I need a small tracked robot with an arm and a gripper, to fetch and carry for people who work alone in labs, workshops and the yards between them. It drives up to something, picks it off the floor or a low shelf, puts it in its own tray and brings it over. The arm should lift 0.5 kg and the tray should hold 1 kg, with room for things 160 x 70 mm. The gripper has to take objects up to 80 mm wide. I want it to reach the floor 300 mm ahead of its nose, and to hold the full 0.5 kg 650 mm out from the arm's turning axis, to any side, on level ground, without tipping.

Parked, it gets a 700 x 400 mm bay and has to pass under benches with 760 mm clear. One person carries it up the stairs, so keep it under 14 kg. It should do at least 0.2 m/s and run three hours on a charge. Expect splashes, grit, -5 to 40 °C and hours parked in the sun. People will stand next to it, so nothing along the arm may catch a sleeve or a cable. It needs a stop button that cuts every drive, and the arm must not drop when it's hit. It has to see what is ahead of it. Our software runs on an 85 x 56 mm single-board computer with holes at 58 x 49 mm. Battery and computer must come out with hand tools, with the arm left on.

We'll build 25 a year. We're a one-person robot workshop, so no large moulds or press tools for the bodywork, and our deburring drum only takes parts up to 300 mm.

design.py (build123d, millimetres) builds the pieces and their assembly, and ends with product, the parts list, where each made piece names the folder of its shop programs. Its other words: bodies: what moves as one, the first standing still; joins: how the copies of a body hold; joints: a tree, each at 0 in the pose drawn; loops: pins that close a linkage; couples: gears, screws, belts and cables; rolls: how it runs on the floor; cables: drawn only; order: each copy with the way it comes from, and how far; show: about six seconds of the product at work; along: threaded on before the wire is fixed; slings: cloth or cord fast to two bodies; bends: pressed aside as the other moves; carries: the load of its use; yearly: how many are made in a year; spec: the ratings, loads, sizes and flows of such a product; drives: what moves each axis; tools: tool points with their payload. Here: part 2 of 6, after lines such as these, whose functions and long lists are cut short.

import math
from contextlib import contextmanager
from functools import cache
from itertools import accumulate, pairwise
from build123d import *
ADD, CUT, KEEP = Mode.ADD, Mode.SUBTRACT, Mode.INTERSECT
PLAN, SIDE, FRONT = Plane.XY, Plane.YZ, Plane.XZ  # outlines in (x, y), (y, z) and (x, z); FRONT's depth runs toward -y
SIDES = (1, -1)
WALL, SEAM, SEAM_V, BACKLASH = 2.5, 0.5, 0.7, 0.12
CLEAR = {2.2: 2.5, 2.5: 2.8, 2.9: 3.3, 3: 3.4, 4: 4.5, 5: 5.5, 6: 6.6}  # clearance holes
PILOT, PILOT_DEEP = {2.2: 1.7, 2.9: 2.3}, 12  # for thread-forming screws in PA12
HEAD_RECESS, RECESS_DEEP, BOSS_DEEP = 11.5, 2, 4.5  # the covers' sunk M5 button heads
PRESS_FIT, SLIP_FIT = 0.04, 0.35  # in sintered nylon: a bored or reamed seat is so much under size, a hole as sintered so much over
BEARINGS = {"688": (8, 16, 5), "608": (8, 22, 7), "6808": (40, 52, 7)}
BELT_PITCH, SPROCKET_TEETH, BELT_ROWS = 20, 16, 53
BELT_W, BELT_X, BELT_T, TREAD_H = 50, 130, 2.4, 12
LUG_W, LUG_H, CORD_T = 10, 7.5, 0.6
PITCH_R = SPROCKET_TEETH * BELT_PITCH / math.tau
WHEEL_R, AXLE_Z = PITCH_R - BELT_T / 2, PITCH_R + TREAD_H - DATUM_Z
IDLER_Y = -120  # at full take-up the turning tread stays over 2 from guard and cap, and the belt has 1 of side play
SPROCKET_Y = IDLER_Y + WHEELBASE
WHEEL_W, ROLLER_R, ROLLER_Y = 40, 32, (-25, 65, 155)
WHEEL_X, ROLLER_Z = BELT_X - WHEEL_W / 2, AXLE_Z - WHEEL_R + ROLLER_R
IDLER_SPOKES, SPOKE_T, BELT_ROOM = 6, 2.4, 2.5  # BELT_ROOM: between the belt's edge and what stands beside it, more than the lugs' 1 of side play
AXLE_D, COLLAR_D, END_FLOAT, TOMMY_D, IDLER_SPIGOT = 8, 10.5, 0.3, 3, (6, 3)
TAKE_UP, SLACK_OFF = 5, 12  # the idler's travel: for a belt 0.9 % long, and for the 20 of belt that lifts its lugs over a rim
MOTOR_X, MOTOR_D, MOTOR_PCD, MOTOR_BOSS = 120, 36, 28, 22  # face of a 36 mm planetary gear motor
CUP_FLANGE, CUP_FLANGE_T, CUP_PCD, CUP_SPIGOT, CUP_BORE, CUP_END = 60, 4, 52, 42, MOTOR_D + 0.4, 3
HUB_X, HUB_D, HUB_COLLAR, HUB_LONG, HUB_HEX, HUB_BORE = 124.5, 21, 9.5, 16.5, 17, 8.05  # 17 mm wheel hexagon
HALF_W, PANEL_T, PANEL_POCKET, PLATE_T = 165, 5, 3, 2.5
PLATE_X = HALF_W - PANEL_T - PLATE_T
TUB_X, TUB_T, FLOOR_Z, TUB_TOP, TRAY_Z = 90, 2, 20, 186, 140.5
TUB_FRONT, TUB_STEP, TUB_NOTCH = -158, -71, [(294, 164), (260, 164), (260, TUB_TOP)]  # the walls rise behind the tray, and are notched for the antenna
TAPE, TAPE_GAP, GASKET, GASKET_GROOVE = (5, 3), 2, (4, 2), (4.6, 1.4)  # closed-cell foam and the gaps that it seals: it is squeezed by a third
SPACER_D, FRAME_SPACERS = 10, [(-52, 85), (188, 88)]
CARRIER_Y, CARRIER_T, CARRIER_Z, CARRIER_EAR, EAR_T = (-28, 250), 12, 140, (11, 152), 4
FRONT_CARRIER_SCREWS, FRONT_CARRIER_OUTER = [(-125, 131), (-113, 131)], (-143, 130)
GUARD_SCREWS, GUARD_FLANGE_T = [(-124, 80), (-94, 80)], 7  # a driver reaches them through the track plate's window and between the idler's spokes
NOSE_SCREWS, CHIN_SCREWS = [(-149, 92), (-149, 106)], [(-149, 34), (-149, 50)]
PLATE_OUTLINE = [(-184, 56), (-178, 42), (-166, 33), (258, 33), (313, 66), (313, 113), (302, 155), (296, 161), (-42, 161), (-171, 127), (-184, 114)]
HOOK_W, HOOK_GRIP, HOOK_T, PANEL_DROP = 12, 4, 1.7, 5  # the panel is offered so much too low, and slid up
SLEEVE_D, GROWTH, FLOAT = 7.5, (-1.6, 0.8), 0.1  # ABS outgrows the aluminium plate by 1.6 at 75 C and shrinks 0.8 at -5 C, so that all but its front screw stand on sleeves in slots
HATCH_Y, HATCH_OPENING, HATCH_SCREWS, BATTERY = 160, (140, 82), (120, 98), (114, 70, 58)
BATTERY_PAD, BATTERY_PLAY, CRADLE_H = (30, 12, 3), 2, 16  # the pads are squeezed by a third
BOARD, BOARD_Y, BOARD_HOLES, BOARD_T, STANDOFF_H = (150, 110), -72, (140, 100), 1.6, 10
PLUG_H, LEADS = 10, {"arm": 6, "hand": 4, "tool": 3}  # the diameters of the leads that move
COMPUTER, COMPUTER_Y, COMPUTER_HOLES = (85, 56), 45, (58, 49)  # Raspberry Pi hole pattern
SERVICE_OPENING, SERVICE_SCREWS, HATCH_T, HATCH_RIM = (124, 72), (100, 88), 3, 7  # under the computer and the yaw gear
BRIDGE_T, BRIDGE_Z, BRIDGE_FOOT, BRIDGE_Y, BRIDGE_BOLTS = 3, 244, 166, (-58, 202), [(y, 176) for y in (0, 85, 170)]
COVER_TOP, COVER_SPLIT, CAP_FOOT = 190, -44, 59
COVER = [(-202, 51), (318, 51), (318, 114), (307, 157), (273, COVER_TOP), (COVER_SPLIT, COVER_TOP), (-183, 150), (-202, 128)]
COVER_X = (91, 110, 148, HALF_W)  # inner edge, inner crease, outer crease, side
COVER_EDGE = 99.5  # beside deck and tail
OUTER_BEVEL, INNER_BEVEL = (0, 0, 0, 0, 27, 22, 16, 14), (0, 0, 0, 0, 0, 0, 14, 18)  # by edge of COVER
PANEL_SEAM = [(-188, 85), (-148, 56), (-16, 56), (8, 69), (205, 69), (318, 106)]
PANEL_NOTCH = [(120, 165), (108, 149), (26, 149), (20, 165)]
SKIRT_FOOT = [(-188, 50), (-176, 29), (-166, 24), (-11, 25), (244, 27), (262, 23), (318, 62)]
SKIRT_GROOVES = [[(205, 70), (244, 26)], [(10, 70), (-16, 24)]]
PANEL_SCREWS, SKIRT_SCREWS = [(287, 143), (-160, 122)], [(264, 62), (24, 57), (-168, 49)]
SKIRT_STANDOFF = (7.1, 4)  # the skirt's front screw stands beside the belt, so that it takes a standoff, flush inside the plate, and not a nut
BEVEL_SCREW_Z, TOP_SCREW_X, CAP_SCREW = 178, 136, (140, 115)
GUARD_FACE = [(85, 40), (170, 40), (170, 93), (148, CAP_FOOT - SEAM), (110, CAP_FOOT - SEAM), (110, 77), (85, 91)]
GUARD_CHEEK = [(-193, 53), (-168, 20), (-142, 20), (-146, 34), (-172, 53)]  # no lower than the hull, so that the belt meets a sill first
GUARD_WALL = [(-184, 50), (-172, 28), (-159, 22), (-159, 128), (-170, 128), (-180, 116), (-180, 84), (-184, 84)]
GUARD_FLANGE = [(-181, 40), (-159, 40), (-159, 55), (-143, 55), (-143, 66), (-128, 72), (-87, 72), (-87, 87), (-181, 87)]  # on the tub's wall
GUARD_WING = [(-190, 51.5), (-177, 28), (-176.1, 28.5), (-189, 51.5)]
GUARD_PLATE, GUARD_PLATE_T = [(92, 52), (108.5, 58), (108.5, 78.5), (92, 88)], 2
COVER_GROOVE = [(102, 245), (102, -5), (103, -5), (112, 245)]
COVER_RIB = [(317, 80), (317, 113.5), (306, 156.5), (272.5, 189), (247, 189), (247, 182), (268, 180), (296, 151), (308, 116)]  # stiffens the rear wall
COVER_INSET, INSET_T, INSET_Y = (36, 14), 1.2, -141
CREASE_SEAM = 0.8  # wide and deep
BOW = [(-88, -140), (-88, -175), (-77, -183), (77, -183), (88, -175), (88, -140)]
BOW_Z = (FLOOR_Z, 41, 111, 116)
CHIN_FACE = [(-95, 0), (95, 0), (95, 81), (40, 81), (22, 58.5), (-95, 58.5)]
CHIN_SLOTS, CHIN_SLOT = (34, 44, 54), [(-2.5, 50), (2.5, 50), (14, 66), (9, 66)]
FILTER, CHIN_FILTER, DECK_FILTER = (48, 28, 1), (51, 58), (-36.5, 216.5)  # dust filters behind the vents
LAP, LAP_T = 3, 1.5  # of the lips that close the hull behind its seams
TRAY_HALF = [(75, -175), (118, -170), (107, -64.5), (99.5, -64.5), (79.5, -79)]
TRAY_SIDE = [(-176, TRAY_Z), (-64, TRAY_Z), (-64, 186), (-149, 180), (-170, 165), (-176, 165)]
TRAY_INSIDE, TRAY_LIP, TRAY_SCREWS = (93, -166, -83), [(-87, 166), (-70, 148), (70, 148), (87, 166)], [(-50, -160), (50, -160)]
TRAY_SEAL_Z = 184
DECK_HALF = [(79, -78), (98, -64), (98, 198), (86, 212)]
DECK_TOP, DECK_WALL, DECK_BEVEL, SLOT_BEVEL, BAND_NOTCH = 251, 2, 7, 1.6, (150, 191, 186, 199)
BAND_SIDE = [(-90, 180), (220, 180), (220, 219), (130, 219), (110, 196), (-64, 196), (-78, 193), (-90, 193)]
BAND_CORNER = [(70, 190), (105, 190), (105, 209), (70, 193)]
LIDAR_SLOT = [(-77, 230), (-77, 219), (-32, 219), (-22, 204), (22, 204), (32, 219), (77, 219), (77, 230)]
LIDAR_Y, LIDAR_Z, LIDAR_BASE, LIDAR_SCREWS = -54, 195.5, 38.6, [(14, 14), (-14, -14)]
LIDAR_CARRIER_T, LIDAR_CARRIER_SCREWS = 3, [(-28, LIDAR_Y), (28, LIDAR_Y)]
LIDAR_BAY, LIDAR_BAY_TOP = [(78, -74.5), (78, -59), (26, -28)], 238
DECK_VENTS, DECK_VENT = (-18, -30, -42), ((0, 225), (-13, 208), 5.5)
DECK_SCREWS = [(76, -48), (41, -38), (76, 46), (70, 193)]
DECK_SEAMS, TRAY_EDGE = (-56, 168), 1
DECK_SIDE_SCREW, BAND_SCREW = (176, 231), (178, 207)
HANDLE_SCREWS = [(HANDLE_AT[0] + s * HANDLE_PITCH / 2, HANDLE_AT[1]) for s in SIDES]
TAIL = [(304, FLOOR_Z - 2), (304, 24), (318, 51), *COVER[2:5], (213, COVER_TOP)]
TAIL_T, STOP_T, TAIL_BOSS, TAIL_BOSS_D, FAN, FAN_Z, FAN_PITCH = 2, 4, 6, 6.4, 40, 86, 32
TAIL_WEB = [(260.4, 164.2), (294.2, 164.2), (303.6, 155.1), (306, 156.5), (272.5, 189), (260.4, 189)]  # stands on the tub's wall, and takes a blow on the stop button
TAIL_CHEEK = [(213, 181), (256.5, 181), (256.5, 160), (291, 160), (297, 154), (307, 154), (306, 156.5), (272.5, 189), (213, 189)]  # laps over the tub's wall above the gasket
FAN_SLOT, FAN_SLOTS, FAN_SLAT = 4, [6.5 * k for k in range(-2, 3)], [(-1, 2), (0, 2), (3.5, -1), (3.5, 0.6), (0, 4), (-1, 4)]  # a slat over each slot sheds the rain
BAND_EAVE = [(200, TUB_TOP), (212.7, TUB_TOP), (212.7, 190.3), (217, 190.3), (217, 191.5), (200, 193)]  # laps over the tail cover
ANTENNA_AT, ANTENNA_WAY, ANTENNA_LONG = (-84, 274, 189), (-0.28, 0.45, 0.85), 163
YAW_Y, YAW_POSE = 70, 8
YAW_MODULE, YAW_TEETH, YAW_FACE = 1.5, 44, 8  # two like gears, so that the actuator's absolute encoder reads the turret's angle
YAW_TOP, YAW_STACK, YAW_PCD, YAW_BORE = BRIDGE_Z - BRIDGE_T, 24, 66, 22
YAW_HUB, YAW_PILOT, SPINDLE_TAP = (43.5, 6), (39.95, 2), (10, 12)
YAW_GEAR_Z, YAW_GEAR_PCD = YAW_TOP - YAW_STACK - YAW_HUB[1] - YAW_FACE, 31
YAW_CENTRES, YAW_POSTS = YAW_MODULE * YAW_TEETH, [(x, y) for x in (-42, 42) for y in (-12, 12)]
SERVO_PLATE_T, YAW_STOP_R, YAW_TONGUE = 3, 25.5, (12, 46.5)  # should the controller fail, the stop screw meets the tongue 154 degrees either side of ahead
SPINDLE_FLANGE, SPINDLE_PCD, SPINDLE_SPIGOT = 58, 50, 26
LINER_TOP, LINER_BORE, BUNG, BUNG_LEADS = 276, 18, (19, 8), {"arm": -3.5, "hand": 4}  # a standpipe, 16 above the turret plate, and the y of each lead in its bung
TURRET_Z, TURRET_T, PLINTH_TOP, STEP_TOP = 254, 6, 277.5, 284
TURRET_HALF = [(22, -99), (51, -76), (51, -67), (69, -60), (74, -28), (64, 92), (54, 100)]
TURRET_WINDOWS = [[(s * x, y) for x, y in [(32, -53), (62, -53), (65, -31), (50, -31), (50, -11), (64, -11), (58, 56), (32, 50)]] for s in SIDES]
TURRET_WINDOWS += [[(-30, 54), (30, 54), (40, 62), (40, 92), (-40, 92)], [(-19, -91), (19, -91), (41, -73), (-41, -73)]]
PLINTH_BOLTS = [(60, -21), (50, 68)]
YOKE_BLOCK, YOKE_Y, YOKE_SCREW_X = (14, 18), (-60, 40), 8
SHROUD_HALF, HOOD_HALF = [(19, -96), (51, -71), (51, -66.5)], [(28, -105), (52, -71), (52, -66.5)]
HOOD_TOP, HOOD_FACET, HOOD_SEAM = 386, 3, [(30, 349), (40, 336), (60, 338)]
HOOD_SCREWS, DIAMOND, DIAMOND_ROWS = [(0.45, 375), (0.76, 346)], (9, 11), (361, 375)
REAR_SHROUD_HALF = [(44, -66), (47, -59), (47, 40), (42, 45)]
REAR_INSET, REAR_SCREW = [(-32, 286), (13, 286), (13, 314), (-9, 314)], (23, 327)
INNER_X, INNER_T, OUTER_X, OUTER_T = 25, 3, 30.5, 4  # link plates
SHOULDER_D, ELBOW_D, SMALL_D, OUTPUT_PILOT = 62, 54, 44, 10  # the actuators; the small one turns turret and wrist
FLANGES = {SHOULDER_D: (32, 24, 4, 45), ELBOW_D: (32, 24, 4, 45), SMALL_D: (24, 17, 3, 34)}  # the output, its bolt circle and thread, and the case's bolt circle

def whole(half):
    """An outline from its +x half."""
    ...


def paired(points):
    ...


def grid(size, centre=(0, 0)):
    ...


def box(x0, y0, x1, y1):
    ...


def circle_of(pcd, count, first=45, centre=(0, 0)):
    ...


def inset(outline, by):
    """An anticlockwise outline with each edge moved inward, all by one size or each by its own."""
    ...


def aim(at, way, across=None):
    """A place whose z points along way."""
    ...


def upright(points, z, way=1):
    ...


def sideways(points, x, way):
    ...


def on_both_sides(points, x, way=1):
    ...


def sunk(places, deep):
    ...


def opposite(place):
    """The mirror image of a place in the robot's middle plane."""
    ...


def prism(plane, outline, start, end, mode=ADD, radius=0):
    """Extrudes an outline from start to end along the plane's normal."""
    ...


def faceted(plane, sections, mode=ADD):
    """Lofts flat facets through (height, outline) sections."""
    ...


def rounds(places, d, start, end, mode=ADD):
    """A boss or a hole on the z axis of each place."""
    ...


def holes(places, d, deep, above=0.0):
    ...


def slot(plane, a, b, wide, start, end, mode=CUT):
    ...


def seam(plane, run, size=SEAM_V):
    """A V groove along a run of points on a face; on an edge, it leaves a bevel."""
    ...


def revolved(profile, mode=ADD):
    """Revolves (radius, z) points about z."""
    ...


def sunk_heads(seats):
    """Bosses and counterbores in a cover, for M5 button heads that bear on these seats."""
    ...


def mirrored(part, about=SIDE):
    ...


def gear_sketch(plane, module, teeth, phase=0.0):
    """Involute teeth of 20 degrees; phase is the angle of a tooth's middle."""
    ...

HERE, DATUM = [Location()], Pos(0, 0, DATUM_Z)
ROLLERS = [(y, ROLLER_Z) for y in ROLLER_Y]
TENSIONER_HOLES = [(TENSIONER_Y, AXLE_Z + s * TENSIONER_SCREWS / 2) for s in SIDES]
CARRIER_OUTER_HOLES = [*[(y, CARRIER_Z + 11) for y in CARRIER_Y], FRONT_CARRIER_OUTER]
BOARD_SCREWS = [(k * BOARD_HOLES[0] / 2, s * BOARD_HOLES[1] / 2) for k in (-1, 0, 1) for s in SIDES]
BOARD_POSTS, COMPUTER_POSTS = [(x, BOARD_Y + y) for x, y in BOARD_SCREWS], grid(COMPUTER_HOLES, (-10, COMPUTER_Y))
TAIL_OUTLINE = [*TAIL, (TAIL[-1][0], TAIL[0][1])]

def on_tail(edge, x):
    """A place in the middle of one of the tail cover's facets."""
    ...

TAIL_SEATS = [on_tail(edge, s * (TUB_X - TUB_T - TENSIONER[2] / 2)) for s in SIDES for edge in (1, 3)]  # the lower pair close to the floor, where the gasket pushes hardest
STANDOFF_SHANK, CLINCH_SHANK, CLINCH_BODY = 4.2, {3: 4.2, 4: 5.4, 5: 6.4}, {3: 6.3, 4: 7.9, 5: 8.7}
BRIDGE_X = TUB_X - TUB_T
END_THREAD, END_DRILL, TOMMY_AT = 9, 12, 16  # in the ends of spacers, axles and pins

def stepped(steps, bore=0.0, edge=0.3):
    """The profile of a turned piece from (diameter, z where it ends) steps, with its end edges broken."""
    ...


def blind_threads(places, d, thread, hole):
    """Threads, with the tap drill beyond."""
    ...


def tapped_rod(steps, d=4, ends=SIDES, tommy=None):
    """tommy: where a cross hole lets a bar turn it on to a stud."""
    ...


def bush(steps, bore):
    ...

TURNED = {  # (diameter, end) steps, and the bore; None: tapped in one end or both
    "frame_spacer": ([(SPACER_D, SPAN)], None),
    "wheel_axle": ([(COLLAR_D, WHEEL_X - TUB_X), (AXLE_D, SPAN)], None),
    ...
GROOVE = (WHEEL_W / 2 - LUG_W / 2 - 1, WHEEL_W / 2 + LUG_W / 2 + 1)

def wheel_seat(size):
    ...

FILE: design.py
def make_sprocket():
    big, small, wide = wheel_seat("6808") / 2, wheel_seat("608") / 2, BEARINGS["608"][2]
    big_neck, small_neck = BEARINGS["6808"][1] / 2 - 2, BEARINGS["608"][1] / 2 - 1.5
    socket, low, high = HUB_X + HUB_COLLAR + 0.5 - WHEEL_X, GROOVE[0] - 2, GROOVE[1] + 2
    with BuildPart() as wheel:
        revolved([(big + 0.5, 0), (big + 3, 0), (big + 3, low), (WHEEL_R - 2, low), (WHEEL_R - 2, 2), (WHEEL_R, 2), (WHEEL_R, WHEEL_W - 2), (WHEEL_R - 2, WHEEL_W - 2),
                  (WHEEL_R - 2, high), (small + 3, high), (small + 3, WHEEL_W), (small + 0.5, WHEEL_W), (small, WHEEL_W - 0.5), (small, WHEEL_W - wide),
                  (small_neck, WHEEL_W - wide), (small_neck, WHEEL_W - wide - 1.5), (0, WHEEL_W - wide - 1.5), (0, socket), (big_neck, socket), (big_neck, wide), (big, wide), (big, 0.5)])
        prism(PLAN, circle_of((HUB_HEX + 0.4) / math.cos(math.pi / 6), 6, 30), 0, WHEEL_W, CUT)
        with BuildSketch(PLAN.offset(GROOVE[0])):  # pockets for the lugs
            with PolarLocations(PITCH_R, SPROCKET_TEETH):
                Polygon((0, -5.5), (0, 5.5), (-LUG_H - 1, 3), (-LUG_H - 1, -3), align=None)
        extrude(amount=GROOVE[1] - GROOVE[0], mode=CUT)
        holes(upright(circle_of(70, SPROCKET_TEETH), high), 10.5, high - low)
    return wheel.part


CUP_LONG = MOTOR_X + CUP_END - TUB_X + 1.8
CUP_STEPS = [(CUP_SPIGOT, 1.8), (CUP_FLANGE, 1.8 + CUP_FLANGE_T), (43, WHEEL_X - TUB_X + 1.8), (BEARINGS["6808"][0], CUP_LONG)]


def make_motor_cup():
    """Holds the gear motor inside the sprocket, and carries the sprocket's inner bearing."""
    with BuildPart() as cup:
        revolved(stepped(CUP_STEPS, MOTOR_BOSS + 0.1))
        rounds(HERE, CUP_BORE, 0, CUP_LONG - CUP_END, CUT)
        holes(upright(circle_of(MOTOR_PCD, 4), CUP_LONG), CLEAR[3], CUP_END)
        holes(upright(circle_of(CUP_PCD, 6, 0), CUP_STEPS[1][1]), CLEAR[3], CUP_FLANGE_T)
    return cup.part


def make_hexagon_hub():
    with BuildPart() as hub:
        rounds(HERE, HUB_D, 0, HUB_COLLAR)
        prism(PLAN, circle_of(HUB_HEX / math.cos(math.pi / 6), 6, 30), HUB_COLLAR, HUB_LONG)
        rounds(HERE, HUB_BORE, 0, HUB_LONG, CUT)
        holes(sideways([(0, HUB_COLLAR / 2)], HUB_D / 2, 1), 5, HUB_D / 2)  # set screw on the shaft's flat
    return hub.part


# ================================================================ track covers
SIDE_OUTLINE = inset(COVER, OUTER_BEVEL)


def on_facet(a, b, c):
    """The plane of a cover's facet through three of its corners, anticlockwise seen from outside, with x from a to b."""
    a, b, c = Vector(a), Vector(b), Vector(c)
    return Plane(a, x_dir=b - a, z_dir=(b - a).cross(c - a))


def point_of(plane, **given):
    """A place on a slanted plane, from two of its coordinates."""
    free = next(k for k, name in enumerate("xyz") if name not in given)
    at, normal = [given.get(name, 0) for name in "xyz"], list(plane.z_dir)
    at[free] = (plane.origin - Vector(*at)).dot(plane.z_dir) / normal[free]
    return aim(at, plane.z_dir, plane.x_dir)


TOP_BEVEL = on_facet((COVER_X[2], *COVER[4]), (COVER_X[2], *COVER[5]), (HALF_W, *SIDE_OUTLINE[5]))
SLOPE_BEVEL = on_facet((COVER_X[2], *COVER[5]), (COVER_X[2], *COVER[6]), (HALF_W, *SIDE_OUTLINE[6]))
SLOPE = on_facet((COVER_X[1], *COVER[5]), (COVER_X[1], *COVER[6]), (COVER_X[2], *COVER[6]))
INNER_CORNER = on_facet((COVER_X[1], *COVER[0]), (COVER_X[1], *COVER[7]), (COVER_X[0], *inset(COVER, INNER_BEVEL)[0]))
BEVEL_SEATS = sunk([point_of(TOP_BEVEL, y=y, z=BEVEL_SCREW_Z) for y in CARRIER_Y], RECESS_DEEP)
TOP_SEAT = Pos(TOP_SCREW_X, CARRIER_Y[0], COVER_TOP - RECESS_DEEP)
CAP_SEAT = aim((CAP_SCREW[0], COVER[0][0] + RECESS_DEEP, CAP_SCREW[1]), (0, -1, 0))
GUARD_SEAT = point_of(INNER_CORNER, x=97, z=71) * Pos(0, 0, GUARD_PLATE_T - 1)
SLOPE_SEAT = point_of(SLOPE, x=130, y=-56) * Pos(0, 0, -0.8)
INSET_PLACE = point_of(SLOPE_BEVEL, x=156.5, y=INSET_Y) * Pos(0, 0, -INSET_T)


@cache
def cover_skin():
    """The faceted shell over the left track, from which top cover, front cap and guard are cut."""
    across = lambda bevel, wide: [-5, *[b + WALL * math.hypot(1, b / wide) for b in bevel[1:]]]
    inner, crease, outer, side = COVER_X
    with BuildPart() as skin:
        faceted(SIDE, [(inner, inset(COVER, INNER_BEVEL)), (crease, COVER), (outer, COVER), (side, SIDE_OUTLINE)])
        room = inset(COVER, [-5, *[WALL] * 7])
        faceted(SIDE, [(inner, inset(COVER, across(INNER_BEVEL, crease - inner))), (crease + 1, room), (outer - 1.5, room), (side, inset(COVER, across(OUTER_BEVEL, side - outer)))], CUT)
        prism(SIDE, inset(SIDE_OUTLINE, [-5, -1, -1, -1, -0.6, -0.6, -0.6, -0.6]), side - PANEL_T - SEAM, side + 1, CUT)
    return skin.part


@cache
def make_left_top_cover():
    with BuildPart() as cover:
        add(cover_skin())
        prism(PLAN, box(COVER_EDGE, COVER_SPLIT + SEAM / 2, HALF_W + 1, 330), COVER_RIB[0][1], COVER_TOP + 1, KEEP)  # the rear wall ends above the tread
        prism(PLAN, box(COVER_EDGE, -8, 114.5, 248), COVER_TOP - 8, COVER_TOP - 1)
        prism(PLAN, COVER_GROOVE, COVER_TOP - 6, COVER_TOP, CUT)
        prism(SIDE, COVER_RIB, COVER_EDGE, COVER_EDGE + WALL)
        prism(PLAN, box(108, 258, 120, 270), COVER_TOP - 0.8, COVER_TOP, CUT)
        prism(SIDE, [(-61, 182.4), (-58, 173), (-50, 175), (-38, 183), (-38, 188), (-43, 188), (-43, 187.4)], 123, 137)  # tongue under the front cap
        holes([SLOPE_SEAT], PILOT[2.2], 10)
        sunk_heads([*BEVEL_SEATS, TOP_SEAT])
    return cover.part


def make_right_top_cover():
    return mirrored(make_left_top_cover())


@cache
def front_cap():
    with BuildPart() as cap:
        add(cover_skin())
        prism(PLAN, [(85, -210), (170, -210), (170, COVER_SPLIT - SEAM / 2), (COVER_EDGE, COVER_SPLIT - SEAM / 2), (COVER_EDGE, -170), (85, -170)], 0, COVER_TOP, KEEP)
        prism(FRONT, inset(GUARD_FACE, -SEAM), 160, 210, CUT)
        prism(PLAN, inset(whole(TRAY_HALF), -SEAM), TRAY_Z - 30, COVER_TOP, CUT)
        prism(Plane(GUARD_SEAT), box(-5, -4, 28, 4), -6, -1.7)  # lug that ties the cap's corner to the guard
        holes(sunk([GUARD_SEAT], 1.5), 5, 6)
        sunk_heads([CAP_SEAT])
        prism(Plane(INSET_PLACE), inset(box(-COVER_INSET[0] / 2, -COVER_INSET[1] / 2, COVER_INSET[0] / 2, COVER_INSET[1] / 2), -0.4), 0, 3, CUT, radius=1.4)
        for a, b in zip([(COVER[0][0], CAP_FOOT), COVER[7], COVER[6]], [COVER[7], COVER[6], (-172, 153)]):  # seam along the inner crease; beside the guard it runs out into the cap's edge
            slot(SIDE, a, b, 2 * CREASE_SEAM, COVER_X[1] + SEAM, COVER_X[1] + SEAM + CREASE_SEAM)
    return cap.part


def make_left_front_cap():
    with BuildPart() as cap:
        add(front_cap())
        holes([SLOPE_SEAT], 5, 0, 3)
        holes([SLOPE_SEAT], CLEAR[2.2], 4)
    return cap.part


def make_right_front_cap():
    return mirrored(front_cap())


@cache
def make_left_guard():
    """The dark corner below the cap, with the scraper bar and the cheek inside the belt. It is bolted to the tub, and a push from ahead goes straight into the tub's and the track plate's edges."""
    with BuildPart() as guard:
        add(cover_skin())
        plate = [tuple(INNER_CORNER.to_local_coords(point_of(INNER_CORNER, x=x, z=z).position))[:2] for x, z in GUARD_PLATE]
        faceted(INNER_CORNER, [(-0.5, plate), (GUARD_PLATE_T - 1, plate), (GUARD_PLATE_T, inset(plate, 1))])  # raised round the screw
        prism(FRONT, GUARD_FACE, 170, 210, KEEP)
        faceted(SIDE, [(93, inset(GUARD_CHEEK, (7, 1, 0, 0, 0))), (BELT_X - BELT_W / 2 - BELT_ROOM, GUARD_CHEEK)])
        prism(SIDE, GUARD_WALL, COVER_X[0], COVER_X[0] + WALL)
        faceted(SIDE, [(PLATE_X, inset(GUARD_WING, (-7, 0, 0, 0))), (HALF_W - 1, GUARD_WING)])
        prism(SIDE, GUARD_FLANGE, COVER_X[0], TUB_X + GUARD_FLANGE_T)
        prism(SIDE, [(TUB_FRONT, 55), *GUARD_FLANGE[3:8], (TUB_FRONT, 87)], TUB_X, COVER_X[0])
        prism(SIDE, box(TUB_FRONT - 10, 30, TUB_FRONT, 87), BRIDGE_X + 0.4, COVER_X[0] + WALL)  # bears on the tub's edge
        prism(PLAN, [(PLATE_X, -193), (PLATE_X + 2.2, -191), (PLATE_X + 2.2, PLATE_OUTLINE[0][0]), (PLATE_X, PLATE_OUTLINE[0][0])], 56, 69)  # bears on the track plate's edge
        holes(sideways(GUARD_SCREWS, TUB_X + GUARD_FLANGE_T, 1), CLEAR[4], GUARD_FLANGE_T)
        holes([GUARD_SEAT], 9, 0, 3)
        prism(Plane(GUARD_SEAT), box(-5.3, -4.8, 22, 4.8), -7, -1.5, CUT)
        holes([GUARD_SEAT], CLEAR[4], 4)
    return guard.part


def make_right_guard():
    return mirrored(make_left_guard())


def make_cover_inset():
    with BuildPart() as part:
        prism(PLAN, box(-COVER_INSET[0] / 2, -COVER_INSET[1] / 2, COVER_INSET[0] / 2, COVER_INSET[1] / 2), 0, INSET_T, radius=1)
    return part.part


def make_cover_carrier():
    """Bridges tub and track plate above the belt, and takes the top cover's screws."""
    top = COVER_TOP - BOSS_DEEP
    slant = inset([(TUB_X, CARRIER_Z), (HALF_W, CARRIER_Z), (HALF_W, SIDE_OUTLINE[5][1]), (COVER_X[2], COVER_TOP), (TUB_X, COVER_TOP)], (0, HALF_W - PLATE_X, BOSS_DEEP, BOSS_DEEP, 0))
    with BuildPart() as carrier:
        prism(FRONT, [*slant[:4], (124, top), (100, 164), (TUB_X, 164)], -CARRIER_T / 2, CARRIER_T / 2)
        prism(FRONT, [(98, 145), (142, 145), (140, 164), (130, 172), (120, 172), (104, 158), (98, 158)], -CARRIER_T, CARRIER_T, CUT, radius=3)
        holes(sunk([Pos(0, -CARRIER_Y[0]) * seat for seat in (BEVEL_SEATS[0], TOP_SEAT)], BOSS_DEEP - RECESS_DEEP), 6, 9.5)
        ears = [(s * CARRIER_EAR[0], CARRIER_EAR[1]) for s in SIDES]
        slot(SIDE, *ears, 14, TUB_X, TUB_X + EAR_T, ADD)
        holes(sideways(ears, TUB_X + EAR_T, 1), CLEAR[3], EAR_T)
        holes(sideways([(0, CARRIER_OUTER_HOLES[0][1])], PLATE_X, 1), PILOT[2.9], PILOT_DEEP)
    return carrier.part


@cache
def make_left_front_carrier():
    face = COVER[0][0] + BOSS_DEEP
    with BuildPart() as carrier:
        prism(SIDE, [(-157, 124), (-131, 125), (-131, 137), (-157, 135)], TUB_X, PLATE_X)
        prism(SIDE, [(face, 108), (-182, 108), (-155, 124), (-155, 134), (-178, 130), (face, 122)], CAP_SCREW[0] - 6, CAP_SCREW[0] + 6)
        holes(sideways(PANEL_SCREWS[1:], PLATE_X, 1), CLINCH_BODY[5] + 1.5, 3)  # room for the side panel's nut
        holes(sunk([CAP_SEAT], BOSS_DEEP - RECESS_DEEP), 6, 9.5)
        slot(SIDE, (-137, FRONT_CARRIER_SCREWS[0][1]), FRONT_CARRIER_SCREWS[1], 11, TUB_X, TUB_X + EAR_T, ADD)
        holes(sideways(FRONT_CARRIER_SCREWS, TUB_X + EAR_T, 1), CLEAR[3], EAR_T)
        holes(sideways([FRONT_CARRIER_OUTER], PLATE_X, 1), PILOT[2.9], PILOT_DEEP)
        prism(PLAN, box(TUB_X + 5, -152, CAP_SCREW[0] - 9, -136), 120, 140, CUT, radius=3)
    return carrier.part


def make_right_front_carrier():
    return mirrored(make_left_front_carrier())


PANEL_EDGE = inset([*PANEL_SEAM, *SIDE_OUTLINE[2:]], SEAM / 2)
PANEL_OUTLINE = [*PANEL_EDGE[:9], (PANEL_NOTCH[0][0], PANEL_EDGE[8][1]), *PANEL_NOTCH[1:3], (PANEL_NOTCH[3][0], PANEL_EDGE[8][1]), *PANEL_EDGE[9:]]
SKIRT_OUTLINE = inset([*SKIRT_FOOT, *reversed(PANEL_SEAM)], SEAM / 2)
SKIRT_FRONT_HOLE = SKIRT_STANDOFF[0] + 4 * FLOAT
PANEL_RIM, PANEL_CORNER, PANEL_CHAMFER, PANEL_GROOVE, HEAD_ROOM = 4, 3.5, 1, 1.5, 10.6


def plate_pocket(outline, screws, drop=0):
    """The hollow behind a side plate, which also clears the frame's screw heads as the plate grows, or is slid up by drop."""
    with BuildSketch() as pocket:
        Polygon(*inset(outline, PANEL_RIM), align=None)
        with Locations(*screws):
            Circle(HEAD_RECESS / 2 + 3, mode=CUT)
        fillet(face().outer_wire().vertices(), PANEL_CORNER / 2)
        with Locations(*[(y, z + drop / 2) for y, z in (*ROLLERS, *FRAME_SPACERS, (SPROCKET_Y, AXLE_Z), *TENSIONER_HOLES, *CARRIER_OUTER_HOLES)]):
            RectangleRounded(HEAD_ROOM, HEAD_ROOM + drop, 4)
        with Locations((IDLER_Y + (SLACK_OFF - TAKE_UP) / 2, AXLE_Z + drop / 2)):
            RectangleRounded(SLACK_OFF + TAKE_UP + HEAD_ROOM, HEAD_ROOM + drop, 4)
    return pocket.sketch


def screw_slots(screws):
    """Ends and width of the recess and of the slot, for each screw but the front one."""
    return [(((y + GROWTH[0] / 2, z), (y, z), HEAD_RECESS), ((y + GROWTH[0], z), (y + GROWTH[1], z), SLEEVE_D + 2 * FLOAT)) for y, z in screws[:-1]]


def side_plate(outline, screws, grooves=(), drop=0, front_hole=CLEAR[5]):
    pocket = plate_pocket(outline, screws, drop)
    with BuildPart() as plate:
        prism(PLAN, outline, 0, PANEL_T, radius=PANEL_CORNER)
        chamfer(plate.faces().sort_by(Axis.Z)[-1].edges(), PANEL_CHAMFER)
        extrude(pocket, PANEL_POCKET, dir=(0, 0, 1), mode=CUT)
        holes(upright(screws[-1:], PANEL_T), HEAD_RECESS, RECESS_DEEP)
        holes(upright(screws[-1:], PANEL_T), front_hole, PANEL_T)
        for recess, hole in screw_slots(screws):
            slot(PLAN, *recess, PANEL_T - RECESS_DEEP, PANEL_T)
            slot(PLAN, *hole, 0, PANEL_T)
        for groove in grooves:
            slot(PLAN, *groove, PANEL_GROOVE, PANEL_T - PANEL_CHAMFER, PANEL_T)
    return plate.part


@cache
def make_left_side_panel():
    return side_plate(PANEL_OUTLINE, PANEL_SCREWS, drop=PANEL_DROP)


def make_right_side_panel():
    return mirrored(make_left_side_panel())


@cache
def make_left_skirt():
    return side_plate(SKIRT_OUTLINE, SKIRT_SCREWS, SKIRT_GROOVES, front_hole=SKIRT_FRONT_HOLE)


def make_right_skirt():
    return mirrored(make_left_skirt())


def make_panel_hook():
    """Bonded into the side panel's hollow, to a template. It holds the panel flat on the track plate, and lets it slide lengthwise."""
    floor, foot, tongue, low = PLATE_X + PLATE_T + PANEL_POCKET, PLATE_X + PLATE_T + 0.3, PLATE_X - FLOAT, -HOOK_GRIP - SEAM
    with BuildPart() as hook:
        prism(FRONT, [(floor, low), (floor, HOOK_GRIP), (foot, HOOK_GRIP), (foot, -SEAM), (tongue, -SEAM), (tongue, HOOK_GRIP - 1.5), (tongue - 0.7, HOOK_GRIP), (tongue - HOOK_T, HOOK_GRIP), (tongue - HOOK_T, low)],
              -HOOK_W / 2, HOOK_W / 2)
    return hook.part


def make_panel_sleeve():
    return bush(*TURNED["panel_sleeve"])


# ================================================================ nose, tray, deck, tail
@cache
def bow_skin():
    """The shell between the tracks, from which nose and chin are cut."""
    foot, knee, brow, top = BOW_Z
    under, bevel = (0, 19, 22, 19, 0, 0), (0, 4, 5, 4, 0, 0)
    room = lambda more, k: inset(BOW, [WALL + m * k for m in more[:5]] + [-1])
    with BuildPart() as skin:
        faceted(PLAN, [(foot, inset(BOW, under)), (knee, BOW), (brow, BOW), (top, inset(BOW, bevel))])
        faceted(PLAN, [(foot + WALL, room(under, 0.93)), (knee + 1, room(under, 0)), (brow - 1, room(bevel, 0)), (top - WALL, room(bevel, 0.7))], CUT)
        prism(SIDE, box(TUB_FRONT - SEAM, 0, 0, FLOOR_Z + 2 * TUB_T + SEAM), -TUB_X, TUB_X, CUT)
    return skin.part


def wall_bosses(points):
    """Bosses against the tub's walls, for thread-forming screws from outside."""
    places = on_both_sides(points, BRIDGE_X)
    rounds(places, 8, -PILOT_DEEP - 1, 0)
    holes(places, PILOT[2.9], PILOT_DEEP)

def make_nose():
    with BuildPart() as nose:
        add(bow_skin())
        prism(FRONT, inset(CHIN_FACE, -SEAM), 130, 190, CUT)
        prism(PLAN, box(-BRIDGE_X, TUB_FRONT + LAP, BRIDGE_X, 0), NOSE_SCREWS[1][1] + 5, TRAY_Z, CUT)
        prism(PLAN, box(-BRIDGE_X, TUB_FRONT + LAP - LAP_T, BRIDGE_X, TUB_FRONT + LAP), BOW_Z[3] - WALL, TRAY_Z)  # bulkhead up to the tray
        wall_bosses(NOSE_SCREWS)
        rounds(upright(TRAY_SCREWS, 0), 9, BOW_Z[3] - 1, TRAY_Z)
        holes(upright(TRAY_SCREWS, TRAY_Z), PILOT[2.9], PILOT_DEEP)
    return nose.part


def make_chin():
    front, floor, (x, z) = BOW[2][1], FLOOR_Z + TUB_T, CHIN_FILTER
    with BuildPart() as lip:  # behind the nose's edge, and under the filter
        prism(PLAN, inset(BOW, [WALL] * 5 + [0]), BOW_Z[1] + 2, BOW_Z[2])
        prism(PLAN, inset(BOW, [WALL + LAP_T] * 5 + [-1]), BOW_Z[1], BOW_Z[2], CUT)
        prism(FRONT, inset(CHIN_FACE, -LAP), 130, 190, KEEP)
        prism(FRONT, box(-TUB_X, 0, x - FILTER[0] / 2, CHIN_FACE[-1][1] - LAP), 130, 190, CUT)
        prism(FRONT, box(x + FILTER[0] / 2, 0, TUB_X, CHIN_FACE[2][1] - LAP), 130, 190, CUT)
    with BuildPart() as chin:
        add(bow_skin())
        prism(FRONT, CHIN_FACE, 130, 190, KEEP)
        add(lip.part)
        prism(FRONT, box(-BRIDGE_X, floor, BRIDGE_X, floor + 2 * LAP), -TUB_FRONT - 2 * LAP, 1 - TUB_FRONT, radius=TUB_T)  # sill on the tub's floor
        prism(FRONT, box(-BOW[3][0], floor + LAP_T, BOW[3][0], floor + 2 * LAP), -TUB_FRONT - 2 * LAP, -TUB_FRONT, CUT)
        prism(SIDE, [(front - 1, 71), (front + 1.5, 81.5), (front - 1, 81.5)], 0, TUB_X, CUT)
        seam(FRONT.offset(-front), [(BOW[2][0], CHIN_FACE[5][1]), CHIN_FACE[4], CHIN_FACE[3]], 1.2)  # bevel along the step
        slot(SIDE, (front, BOW_Z[1]), (front + 22, BOW_Z[0]), 1.2, CHIN_SLOTS[1] - 0.4, CHIN_SLOTS[1] + 0.4)  # seam below the vent
        wall_bosses(CHIN_SCREWS)
        for x in CHIN_SLOTS:
            prism(FRONT, [(x + dx, z) for dx, z in CHIN_SLOT], 176, 190, CUT)
    return chin.part


def make_vent_filter():
    wide, high, t = FILTER
    with BuildPart() as part:
        prism(PLAN, box(-wide / 2, -high / 2, wide / 2, high / 2), 0, t, radius=2)
    return part.part


def make_tray():
    half, front, rear = TRAY_INSIDE
    floor, ledge = TRAY_Z + WALL, TRAY_SIDE[4][1]
    with BuildPart() as tray:
        prism(PLAN, whole(TRAY_HALF), TRAY_Z, COVER_TOP)
        prism(SIDE, TRAY_SIDE, -120, 120, KEEP)
        prism(PLAN, whole([TRAY_HALF[0], (89.5, -173.3), (89.5, -170.5), (75, -172.5)]), BOW_Z[3] + SEAM, TRAY_Z)  # apron down to the nose
        prism(PLAN, box(-113, -180, 113, TRAY_SIDE[3][0]), ledge, COVER_TOP, CUT)
        prism(PLAN, box(-half, front, half, rear), floor, COVER_TOP, CUT, radius=2)
        top = on_facet((0, *TRAY_SIDE[3]), (1, *TRAY_SIDE[3]), (0, *TRAY_SIDE[2]))
        seam(top, whole([(TRAY_HALF[1][0], 0), (half, 0), (half, top.to_local_coords(point_of(top, x=0, y=rear).position).Y)]), TRAY_EDGE)  # bevel round the pocket
        prism(FRONT, TRAY_LIP, -front - 1, 180, CUT)
        faceted(FRONT, [(-TRAY_HALF[0][1] - SLOT_BEVEL, TRAY_LIP), (-TRAY_HALF[0][1], inset(TRAY_LIP, [-SLOT_BEVEL] * 3 + [0]))], CUT)
        for s in SIDES:  # the rims are hollow from below
            prism(PLAN, [(s * (half + WALL), -146), (s * 113, -146), (s * 105, -70), (s * (half + WALL), -70)], TRAY_Z, 177, CUT)
            prism(PLAN, [(s * (half + WALL), -168), (s * 115, -167), (s * 113, -145), (s * (half + WALL), -145)], TRAY_Z, ledge - WALL, CUT)
        holes(upright(TRAY_SCREWS, floor), CLEAR[2.9], WALL)
    return tray.part


DECK = whole(DECK_HALF)
DECK_SEATS = upright(paired(DECK_SCREWS), DECK_TOP - RECESS_DEEP)
DECK_SIDE_SEATS, BAND_SEATS = (on_both_sides([at], DECK_HALF[1][0] - RECESS_DEEP) for at in (DECK_SIDE_SCREW, BAND_SCREW))
HANDLE_SEATS = on_both_sides(HANDLE_SCREWS, DECK_HALF[1][0])


def make_deck():
    with BuildPart() as deck:
        faceted(PLAN, [(TUB_TOP, DECK), (DECK_TOP - DECK_BEVEL, DECK), (DECK_TOP, inset(DECK, DECK_BEVEL))])
        room = inset(DECK, [DECK_WALL] * 7 + [WALL])
        faceted(PLAN, [(TUB_TOP, room), (DECK_TOP - DECK_BEVEL - 1, room), (DECK_TOP - DECK_WALL, inset(DECK, DECK_BEVEL + 1))], CUT)
        prism(SIDE, BAND_SIDE, -110, 110, CUT)
        prism(FRONT, BAND_CORNER, -DECK_HALF[1][1], 90, CUT)
        prism(FRONT, LIDAR_SLOT, 70, 90, CUT)
        faceted(FRONT, [(-DECK_HALF[0][1] - SLOT_BEVEL, LIDAR_SLOT), (-DECK_HALF[0][1], inset(LIDAR_SLOT, -SLOT_BEVEL))], CUT)
        (y0, z0), (y1, z1), wide = DECK_VENT
        for y in DECK_VENTS:
            slot(SIDE, (y + y0, z0), (y + y1, z1), wide, -110, 110)
        rounds(upright([(0, YAW_Y)], DECK_TOP), SPINDLE_FLANGE + 7, -1, 2)  # labyrinth collar
        holes(upright([(0, YAW_Y)], TURRET_Z), SPINDLE_FLANGE + 2, 10)
        rounds(DECK_SEATS, 10, BRIDGE_Z - DECK_TOP + RECESS_DEEP, 0)
        rounds(DECK_SIDE_SEATS, 10, BRIDGE_X - DECK_HALF[1][0] + RECESS_DEEP, 0)
        sunk_heads(DECK_SEATS + DECK_SIDE_SEATS)
        rounds(HANDLE_SEATS, 14, BRIDGE_X - DECK_HALF[1][0], -1)  # the handles pull on the bridge, not on the deck
        holes(HANDLE_SEATS, CLEAR[5], 12)
        (side, corner), brow = DECK_HALF[1], DECK_TOP - DECK_BEVEL
        for s in SIDES:
            for y in DECK_SEAMS:  # across the bevel
                slot(FRONT, (s * (side - DECK_BEVEL), DECK_TOP), (s * side, brow), 1.4, -y - 0.4, -y + 0.4)
            flank = Plane((s * side, 0, 0), x_dir=(0, s, 0), z_dir=(s, 0, 0))
            for run in ([(DECK_SEAMS[0], brow), (DECK_SEAMS[0] - 2, brow - 3), (corner, brow - 3)], [(DECK_HALF[2][1], BAND_SIDE[2][1]), *BAND_SIDE[3:6]]):  # to the corner, and along the band
                seam(flank, [(s * y, z) for y, z in run])
    return deck.part


def behind_tray(start, end, top):
    """An arch that follows the tray's rear wall, from and to so far behind it, with its legs beside the tub's walls."""
    wall, wide = inset(DECK, TRAY_HALF[-1][1] - DECK_HALF[0][1]), TAPE[0]
    with BuildPart() as arch:
        prism(PLAN, inset(wall, start), TRAY_Z, top)
        prism(PLAN, inset(wall, end), TRAY_Z, top, CUT)
        prism(PLAN, box(-BRIDGE_X, TRAY_INSIDE[2], BRIDGE_X, 0), TRAY_Z, top, KEEP)
        prism(PLAN, box(wide - BRIDGE_X, TRAY_INSIDE[2], BRIDGE_X - wide, 0), TRAY_Z, TRAY_SEAL_Z - wide, CUT)
    return arch.part


def make_tray_gasket():
    """Foam tape on the deck's band, against which the tray slides down."""
    return behind_tray(TAPE_GAP - TAPE[1], TAPE_GAP, TRAY_SEAL_Z)


def make_deck_band():
    """The dark band under the deck, with the lidar's shelf."""
    with BuildPart() as band:
        prism(SIDE, BAND_SIDE, -110, 110)
        prism(FRONT, BAND_CORNER, -DECK_HALF[1][1], 90)
        prism(PLAN, inset(DECK, -SEAM), TUB_TOP, DECK_TOP, KEEP)
        prism(SIDE, BAND_EAVE, -TUB_X - TAIL_T, TUB_X + TAIL_T)
        prism(PLAN, inset(DECK, WALL), TUB_TOP + WALL, DECK_TOP, CUT)
        prism(PLAN, whole([LIDAR_BAY[2], (LIDAR_BAY[1][0], -60), (BRIDGE_X + 0.3, -60), (BRIDGE_X + 0.3, 204)]), TUB_TOP, TUB_TOP + WALL, CUT)
        prism(PLAN, whole(LIDAR_BAY), TUB_TOP, LIDAR_BAY_TOP)  # dark wall and roof round the lidar
        prism(PLAN, inset(whole(LIDAR_BAY), [LAP_T] * 5 + [-1]), TUB_TOP + WALL, LIDAR_BAY_TOP - 1, CUT)
        prism(PLAN, box(-LIDAR_BASE / 2 - 1, LIDAR_Y - LIDAR_BASE / 2 - 0.6, LIDAR_BASE / 2 + 1, 0), TUB_TOP, TUB_TOP + WALL, CUT)  # the lidar goes in from below
        slot(FRONT, (0, TUB_TOP), (0, LIDAR_Z + 4), 10, -LIDAR_BAY[2][1], 2 - LIDAR_BAY[2][1])  # for its lead
        rounds(upright(LIDAR_CARRIER_SCREWS, TUB_TOP), 8, 0, PILOT_DEEP)
        holes(upright(LIDAR_CARRIER_SCREWS, TUB_TOP, -1), PILOT[2.9], PILOT_DEEP - 1)
        for s in SIDES:
            prism(SIDE, box(*BAND_NOTCH), s * (DECK_HALF[1][0] - 0.5), s * 110, CUT)
        rounds(upright([inset(DECK, -SEAM)[k] for k in (0, 1, -2, -1)], 0), 2 * SEAM_V, TUB_TOP, BAND_CORNER[2][1], CUT)  # seams on the front corners
        rounds(BAND_SEATS, 10, BRIDGE_X - DECK_HALF[1][0] + RECESS_DEEP, 0)
        sunk_heads(BAND_SEATS)
        add(behind_tray(TAPE_GAP, TAPE_GAP + LAP_T, TUB_TOP))  # carries the tray's gasket
    return band.part


LIDAR_SEATS = upright([(x, LIDAR_Y + y) for x, y in LIDAR_SCREWS], TUB_TOP - LIDAR_CARRIER_T, -1)
LIDAR_CARRIER_SEATS = upright(LIDAR_CARRIER_SCREWS, TUB_TOP - LIDAR_CARRIER_T, -1)


def make_lidar_carrier():
    """Closes the shelf from below, so that the lidar comes out with the deck left on."""
    high = LIDAR_Z - TUB_TOP + LIDAR_CARRIER_T
    with BuildPart() as carrier:
        prism(PLAN, box(-34, LIDAR_Y - 21, 34, LIDAR_BAY[2][1]), TUB_TOP - LIDAR_CARRIER_T, TUB_TOP, radius=4)
        prism(PLAN, box(SLIP_FIT - 5, LIDAR_BAY[2][1] - LAP_T, 5 - SLIP_FIT, LIDAR_BAY[2][1]), TUB_TOP, LIDAR_Z + 2)  # fills the slot below the lead
        rounds(LIDAR_SEATS, 8, -high, 0)
        holes(LIDAR_SEATS, CLEAR[2.5], high)
        holes(LIDAR_CARRIER_SEATS, CLEAR[2.9], LIDAR_CARRIER_T)
    return carrier.part


STOP_PLACE, SWITCH_PLACE, SOCKET_PLACE = on_tail(4, 40), on_tail(3, -10), on_tail(3, -50)
FAN_PLACE = aim((0, TAIL[2][0], FAN_Z), (0, 1, 0), (1, 0, 0))
FAN_SEATS = [FAN_PLACE * Pos(x, y) for x, y in grid((FAN_PITCH, FAN_PITCH))]
ANTENNA_PLACE = aim(ANTENNA_AT, ANTENNA_WAY)


def under_tail(deep):
    """The outline of the room that lies so far inside the tail cover's wall."""
    return inset(TAIL_OUTLINE, [*[TAIL_T + deep] * (len(TAIL) - 1), -1, -1])


def make_tail_cover():
    """Closes the hull behind the deck, and carries stop button, switch, charging socket, fan and antenna."""
    with BuildPart() as tail:
        prism(SIDE, TAIL_OUTLINE, SEAM - COVER_EDGE, COVER_EDGE - SEAM)
        prism(SIDE, under_tail(0), -COVER_EDGE, COVER_EDGE, CUT)
        prism(SIDE, [*TAIL[4:6], *inset(TAIL_OUTLINE, STOP_T)[5:3:-1]], -BRIDGE_X, BRIDGE_X)
        for s in SIDES:
            prism(SIDE, TAIL_WEB, s * (BRIDGE_X - 1), s * (TUB_X + 1))
            prism(SIDE, TAIL_CHEEK, s * (TUB_X + SLIP_FIT), s * (TUB_X + TAIL_T))
        for seat in TAIL_SEATS:  # long pads, which bear on the blocks beside the gasket
            slot(Plane(seat), (0, -TAIL_BOSS_D), (0, TAIL_BOSS_D), TAIL_BOSS_D, -TAIL_BOSS, -1, ADD)
        holes(TAIL_SEATS, CLEAR[4], TAIL_BOSS)
        rounds([ANTENNA_PLACE], 22, -5, 0)
        holes([ANTENNA_PLACE], 24.4, 0, 12)
        holes(sunk([ANTENNA_PLACE], 5), 13, 10)
        holes([ANTENNA_PLACE], 6.5, 6)
        for place, d in ((STOP_PLACE, 16.2), (SWITCH_PLACE, 23), (SOCKET_PLACE, 12.2)):
            holes([place], d, STOP_T)
        for z in FAN_SLOTS:
            half = math.sqrt(17 ** 2 - z ** 2)
            slot(Plane(FAN_PLACE), (FAN_SLOT / 2 - half, z), (half - FAN_SLOT / 2, z), FAN_SLOT, -TAIL_T, 0)
            prism(SIDE, [(TAIL[2][0] + dy, FAN_Z + z + dz) for dy, dz in FAN_SLAT], -half, half)
        holes(FAN_SEATS, CLEAR[3], TAIL_T)
    return tail.part


def make_tail_gasket():
    """Foam tape inside the tail cover, on which the tub's walls and floor end."""
    (wide, t), foot, top = TAPE, TAIL[0][1] + SEAM, TAIL_CHEEK[4][1]
    inner = TAIL_SEATS[0].position.X + TAIL_BOSS_D / 2
    with BuildPart() as tape:
        prism(SIDE, under_tail(0), -inner - wide, inner + wide)
        prism(SIDE, under_tail(t), -COVER_EDGE, COVER_EDGE, CUT)
        prism(FRONT, box(-COVER_EDGE, foot, COVER_EDGE, top), -TAIL[2][0], -TUB_NOTCH[0][0], KEEP)
        prism(FRONT, box(-inner, foot + wide, inner, top), -TAIL[2][0], 0, CUT)
    return tape.part


CLAMP_SCREWS = [(s * (BATTERY[0] / 2 + 6), 0) for s in SIDES]
CLAMP_Z = BATTERY[2] + BATTERY_PLAY


def gasket_ring(opening, wide, start, end, mode=ADD):
    """A band of this width round an opening in the floor."""
    middle = 1 + GASKET[0]
    with BuildSketch(PLAN.offset(start)) as ring:
        for more, how in ((middle + wide, ADD), (middle - wide, CUT)):
            RectangleRounded(opening[0] + more, opening[1] + more, 4 + more / 2, mode=how)
    extrude(ring.sketch, end - start, mode=mode)


def hatch_gasket(opening):
    with BuildPart() as gasket:
        gasket_ring(opening, GASKET[0], 0, GASKET[1])
    return gasket.part


def make_battery_gasket():
    return hatch_gasket(HATCH_OPENING)


def make_service_gasket():
    return hatch_gasket(SERVICE_OPENING)


def hatch_plate(opening, screws):
    """With a groove for its gasket, and a rim that stiffens it and stands in the opening."""
    edge, hole = opening[0] / 2 + 7, box(-opening[0] / 2, -opening[1] / 2, opening[0] / 2, opening[1] / 2)
    prism(PLAN, box(-edge, -screws[1] / 2 - 5, edge, screws[1] / 2 + 5), -HATCH_T, 0, radius=6)
    prism(PLAN, inset(hole, SEAM), 0, HATCH_RIM, radius=4)
    prism(PLAN, inset(hole, SEAM + LAP_T), 0, HATCH_RIM, CUT, radius=2.5)
    gasket_ring(opening, GASKET_GROOVE[0], -GASKET_GROOVE[1], 0, CUT)
    holes(upright(grid(screws), 0), CLEAR[4], HATCH_T)


def make_battery_hatch():
    """Cradle and floor hatch in one: the pack drops out with it."""
    room = inset(box(-BATTERY[0] / 2, -BATTERY[1] / 2, BATTERY[0] / 2, BATTERY[1] / 2), -BATTERY_PLAY)
    with BuildPart() as hatch:
        hatch_plate(HATCH_OPENING, HATCH_SCREWS)
        prism(PLAN, inset(room, -WALL), 0, CRADLE_H, radius=3)
        slot(PLAN, *CLAMP_SCREWS, 10, 0, CLAMP_Z, ADD)
        prism(PLAN, room, 0, CLAMP_Z, CUT)
        holes(upright(CLAMP_SCREWS, CLAMP_Z), PILOT[2.9], PILOT_DEEP)
    return hatch.part


def make_service_hatch():
    """The computer drops out with it, and leaves the way free to the yaw gears and the harness."""
    posts = upright([(x, y - COMPUTER_Y) for x, y in COMPUTER_POSTS], STANDOFF_H)
    with BuildPart() as hatch:
        hatch_plate(SERVICE_OPENING, SERVICE_SCREWS)
        rounds(posts, 6, -STANDOFF_H, 0)
        holes(posts, PILOT[2.2], STANDOFF_H)
    return hatch.part


def make_battery_clamp():
    with BuildPart() as clamp:
        slot(PLAN, *CLAMP_SCREWS, 12, 0, 3, ADD)
        prism(PLAN, box(-BATTERY[0] / 2, -1.5, BATTERY[0] / 2, 1.5), 3, 12)
        holes(upright(CLAMP_SCREWS, 3), CLEAR[2.9], 3)
    return clamp.part


def make_battery_pad():
    """Foam in the cradle and under the clamp, which takes up the pack's tolerance."""
    long, wide, t = BATTERY_PAD
    with BuildPart() as pad:
        prism(PLAN, box(-long / 2, -wide / 2, long / 2, wide / 2), 0, t, radius=2)
    return pad.part


def make_power_board():
    with BuildPart() as board:
        prism(PLAN, box(-BOARD[0] / 2, -BOARD[1] / 2, BOARD[0] / 2, BOARD[1] / 2), 0, BOARD_T)
        holes(upright(BOARD_SCREWS, BOARD_T), 3.2, BOARD_T)
    return board.part


# ================================================================ yaw unit
RACE = BEARINGS["6808"]
HOUSING_STEPS = [(58, YAW_STACK - 2), (YAW_PCD + 10, YAW_STACK + 3)]
HOUSING_BORE = [(49, 3), (RACE[1], YAW_STACK + 3)]
SPINDLE_FOOT = YAW_TOP - YAW_STACK + YAW_PILOT[1] + END_FLOAT  # short of the gear's pilot, so that the gear bears on the inner rings
SPINDLE_STEPS = [(d, z - SPINDLE_FOOT) for d, z in ((RACE[0], YAW_TOP), (43, YAW_TOP + 6), (SPINDLE_FLANGE, TURRET_Z), (SPINDLE_SPIGOT, TURRET_Z + 3))]
YAW_GEAR_LONG, YAW_STOP = YAW_FACE + YAW_HUB[1] + YAW_PILOT[1], upright([(0, -YAW_STOP_R)], 0, -1)


def make_yaw_housing():
    with BuildPart() as housing:
        (lip, shoulder), (seat, top) = HOUSING_BORE
        revolved(stepped(HOUSING_STEPS, lip))
        rounds(HERE, seat, shoulder, top, CUT)
        holes(upright(circle_of(YAW_PCD, 4), YAW_STACK + 3), 4, 5)
    return housing.part


def make_yaw_spindle():
    with BuildPart() as spindle:
        revolved(stepped(SPINDLE_STEPS, YAW_BORE))
        holes(upright(circle_of(SPINDLE_PCD, 4), SPINDLE_STEPS[2][1]), 4, SPINDLE_STEPS[2][1] - SPINDLE_STEPS[1][1])
        blind_threads(upright(circle_of(YAW_GEAR_PCD, 4), 0, -1), 3, *SPINDLE_TAP)
    return spindle.part


def make_outer_race_spacer():
    return bush(*TURNED["outer_race_spacer"])


def make_inner_race_spacer():
    return bush(*TURNED["inner_race_spacer"])


def make_yaw_gear():
    """Centred in the lower bearing; its hub clamps the inner rings on the spindle. The teeth are greased."""
    with BuildPart() as gear:
        extrude(gear_sketch(PLAN, YAW_MODULE, YAW_TEETH), YAW_FACE)
        rounds(HERE, YAW_HUB[0], YAW_FACE, YAW_FACE + YAW_HUB[1])
        rounds(HERE, YAW_PILOT[0], 0, YAW_GEAR_LONG)
        rounds(HERE, YAW_BORE, 0, YAW_GEAR_LONG, CUT)
        holes(upright(circle_of(YAW_GEAR_PCD, 4), 0, -1), CLEAR[3], YAW_GEAR_LONG)
        holes(YAW_STOP, 6, YAW_FACE)
    return gear.part


def make_harness_liner():
    """Keeps the harness from chafing in the spindle and the gear, and water on the turret plate out of the hull; its flange is bonded on the spindle's spigot."""
    outer, flange, foot = (YAW_BORE - SLIP_FIT) / 2, SPINDLE_SPIGOT / 2 - 0.3, YAW_GEAR_Z - 1 - SPINDLE_FOOT
    bore, seat, top = LINER_BORE / 2, SPINDLE_STEPS[-1][1], LINER_TOP - SPINDLE_FOOT
    with BuildPart() as liner:
        revolved([(bore + 0.6, foot), (outer, foot), (outer, seat), (flange, seat), (flange, seat + 4), (outer, seat + 6), (outer, top), (bore + 0.8, top), (bore, top - 1.2), (bore, foot + 1.2)])
    return liner.part


def make_harness_bung():
    """Squeezed into the liner's mouth, where its slits close; the leads can turn in it."""
    d, t = BUNG
    with BuildPart() as bung:
        rounds(HERE, d, 0, t)
        for name, y in BUNG_LEADS.items():
            rounds([Pos(0, y)], LEADS[name], 0, t, CUT)
            prism(PLAN, box(-SEAM / 2, y, SEAM / 2, math.copysign(d, y)), 0, t, CUT)
    return bung.part


def output_bolts(d, centre=(0, 0)):
    return circle_of(FLANGES[d][1], 6, 0, centre)


def case_bolts(d, drive, centre=(0, 0)):
    """Six round the output, four in the back."""
    return circle_of(FLANGES[d][3], *((6, 0) if drive else (4, 45)), centre)


PINION_WINDOWS, PINION_WINDOW_D = circle_of(42, 6, 30), 14


def make_yaw_pinion():
    """On the actuator's output, whose own bearing takes the tooth force."""
    with BuildPart() as gear:
        extrude(gear_sketch(PLAN, YAW_MODULE, YAW_TEETH), YAW_FACE)
        for points, d in (([(0, 0)], OUTPUT_PILOT), (output_bolts(SMALL_D), CLEAR[3]), (PINION_WINDOWS, PINION_WINDOW_D)):
            holes(upright(points, YAW_FACE), d, YAW_FACE)
    return gear.part


def make_yaw_servo_plate():
    """Hangs on four posts, whose screw holes let the backlash be set; its tongue is the turret's stop."""
    wide, long = YAW_TONGUE
    with BuildPart() as plate:
        prism(PLAN, whole([(16, -22), (48, -18), (48, 18), (16, 22), (wide / 2, 26), (wide / 2, long)]), 0, SERVO_PLATE_T, radius=2)
        for points, d in ((YAW_POSTS, CLEAR[4]), ([(0, 0)], FLANGES[SMALL_D][0] + 1), (case_bolts(SMALL_D, True), CLEAR[3])):
            holes(upright(points, SERVO_PLATE_T), d, SERVO_PLATE_T)
    return plate.part


def make_yaw_post():
    return tapped_rod(TURNED["yaw_post"][0])


# ================================================================ pedestal
TURRET_OUTLINE = whole(TURRET_HALF)
YOKE_HOLES = [(s * YOKE_SCREW_X, y) for y in YOKE_Y for s in SIDES]
SHROUD_FEET, SHROUD_FOOT_H = [(-19, -83), (19, -83)], 8


def make_turret_plate():
    with BuildPart() as plate:
        prism(PLAN, TURRET_OUTLINE, 0, TURRET_T, radius=2)
        for window in TURRET_WINDOWS:
            prism(PLAN, window, 0, TURRET_T, CUT, radius=3)
        for points, d in (([(0, 0)], SPINDLE_SPIGOT + 0.3), (circle_of(SPINDLE_PCD, 4) + YOKE_HOLES, CLEAR[4]), (paired(PLINTH_BOLTS), 6)):
            holes(upright(points, TURRET_T), d, TURRET_T)
    return plate.part


def make_yoke_block():
    wide, high = YOKE_BLOCK
    with BuildPart() as block:
        Box(2 * INNER_X, wide, high)
        blind_threads(on_both_sides([(0, 0)], INNER_X) + upright([(s * YOKE_SCREW_X, 0) for s in SIDES], -high / 2, -1), 4, END_THREAD, END_DRILL - 1)
    return block.part


def on_corner(half, share, z):
    """A place on the slanted left corner of a shroud, so far from its front edge toward its side."""
    a, b = Vector(*half[0], z), Vector(*half[1], z)
    return aim(a + (b - a) * share, (b - a).cross(Vector(0, 0, 1)), b - a)


CORNER_FACE, CORNER_W = Plane(on_corner(SHROUD_HALF, 0, 0)), math.dist(*SHROUD_HALF[:2])
CHEVRON = [(CORNER_W - 2.5, 262), (CORNER_W + 2, 285), (CORNER_W + 2, 290), (12, 290), (12, PLINTH_TOP)]
HOOD_SEATS = [f(on_corner(HOOD_HALF, *at) * Pos(0, 0, -1.2)) for at in HOOD_SCREWS for f in (Location, opposite)]
REAR_SEATS = on_both_sides([REAR_SCREW], REAR_SHROUD_HALF[1][0] - 1.2)
BELOW_HOOD = whole([(60, 250), *reversed(HOOD_SEAM)])
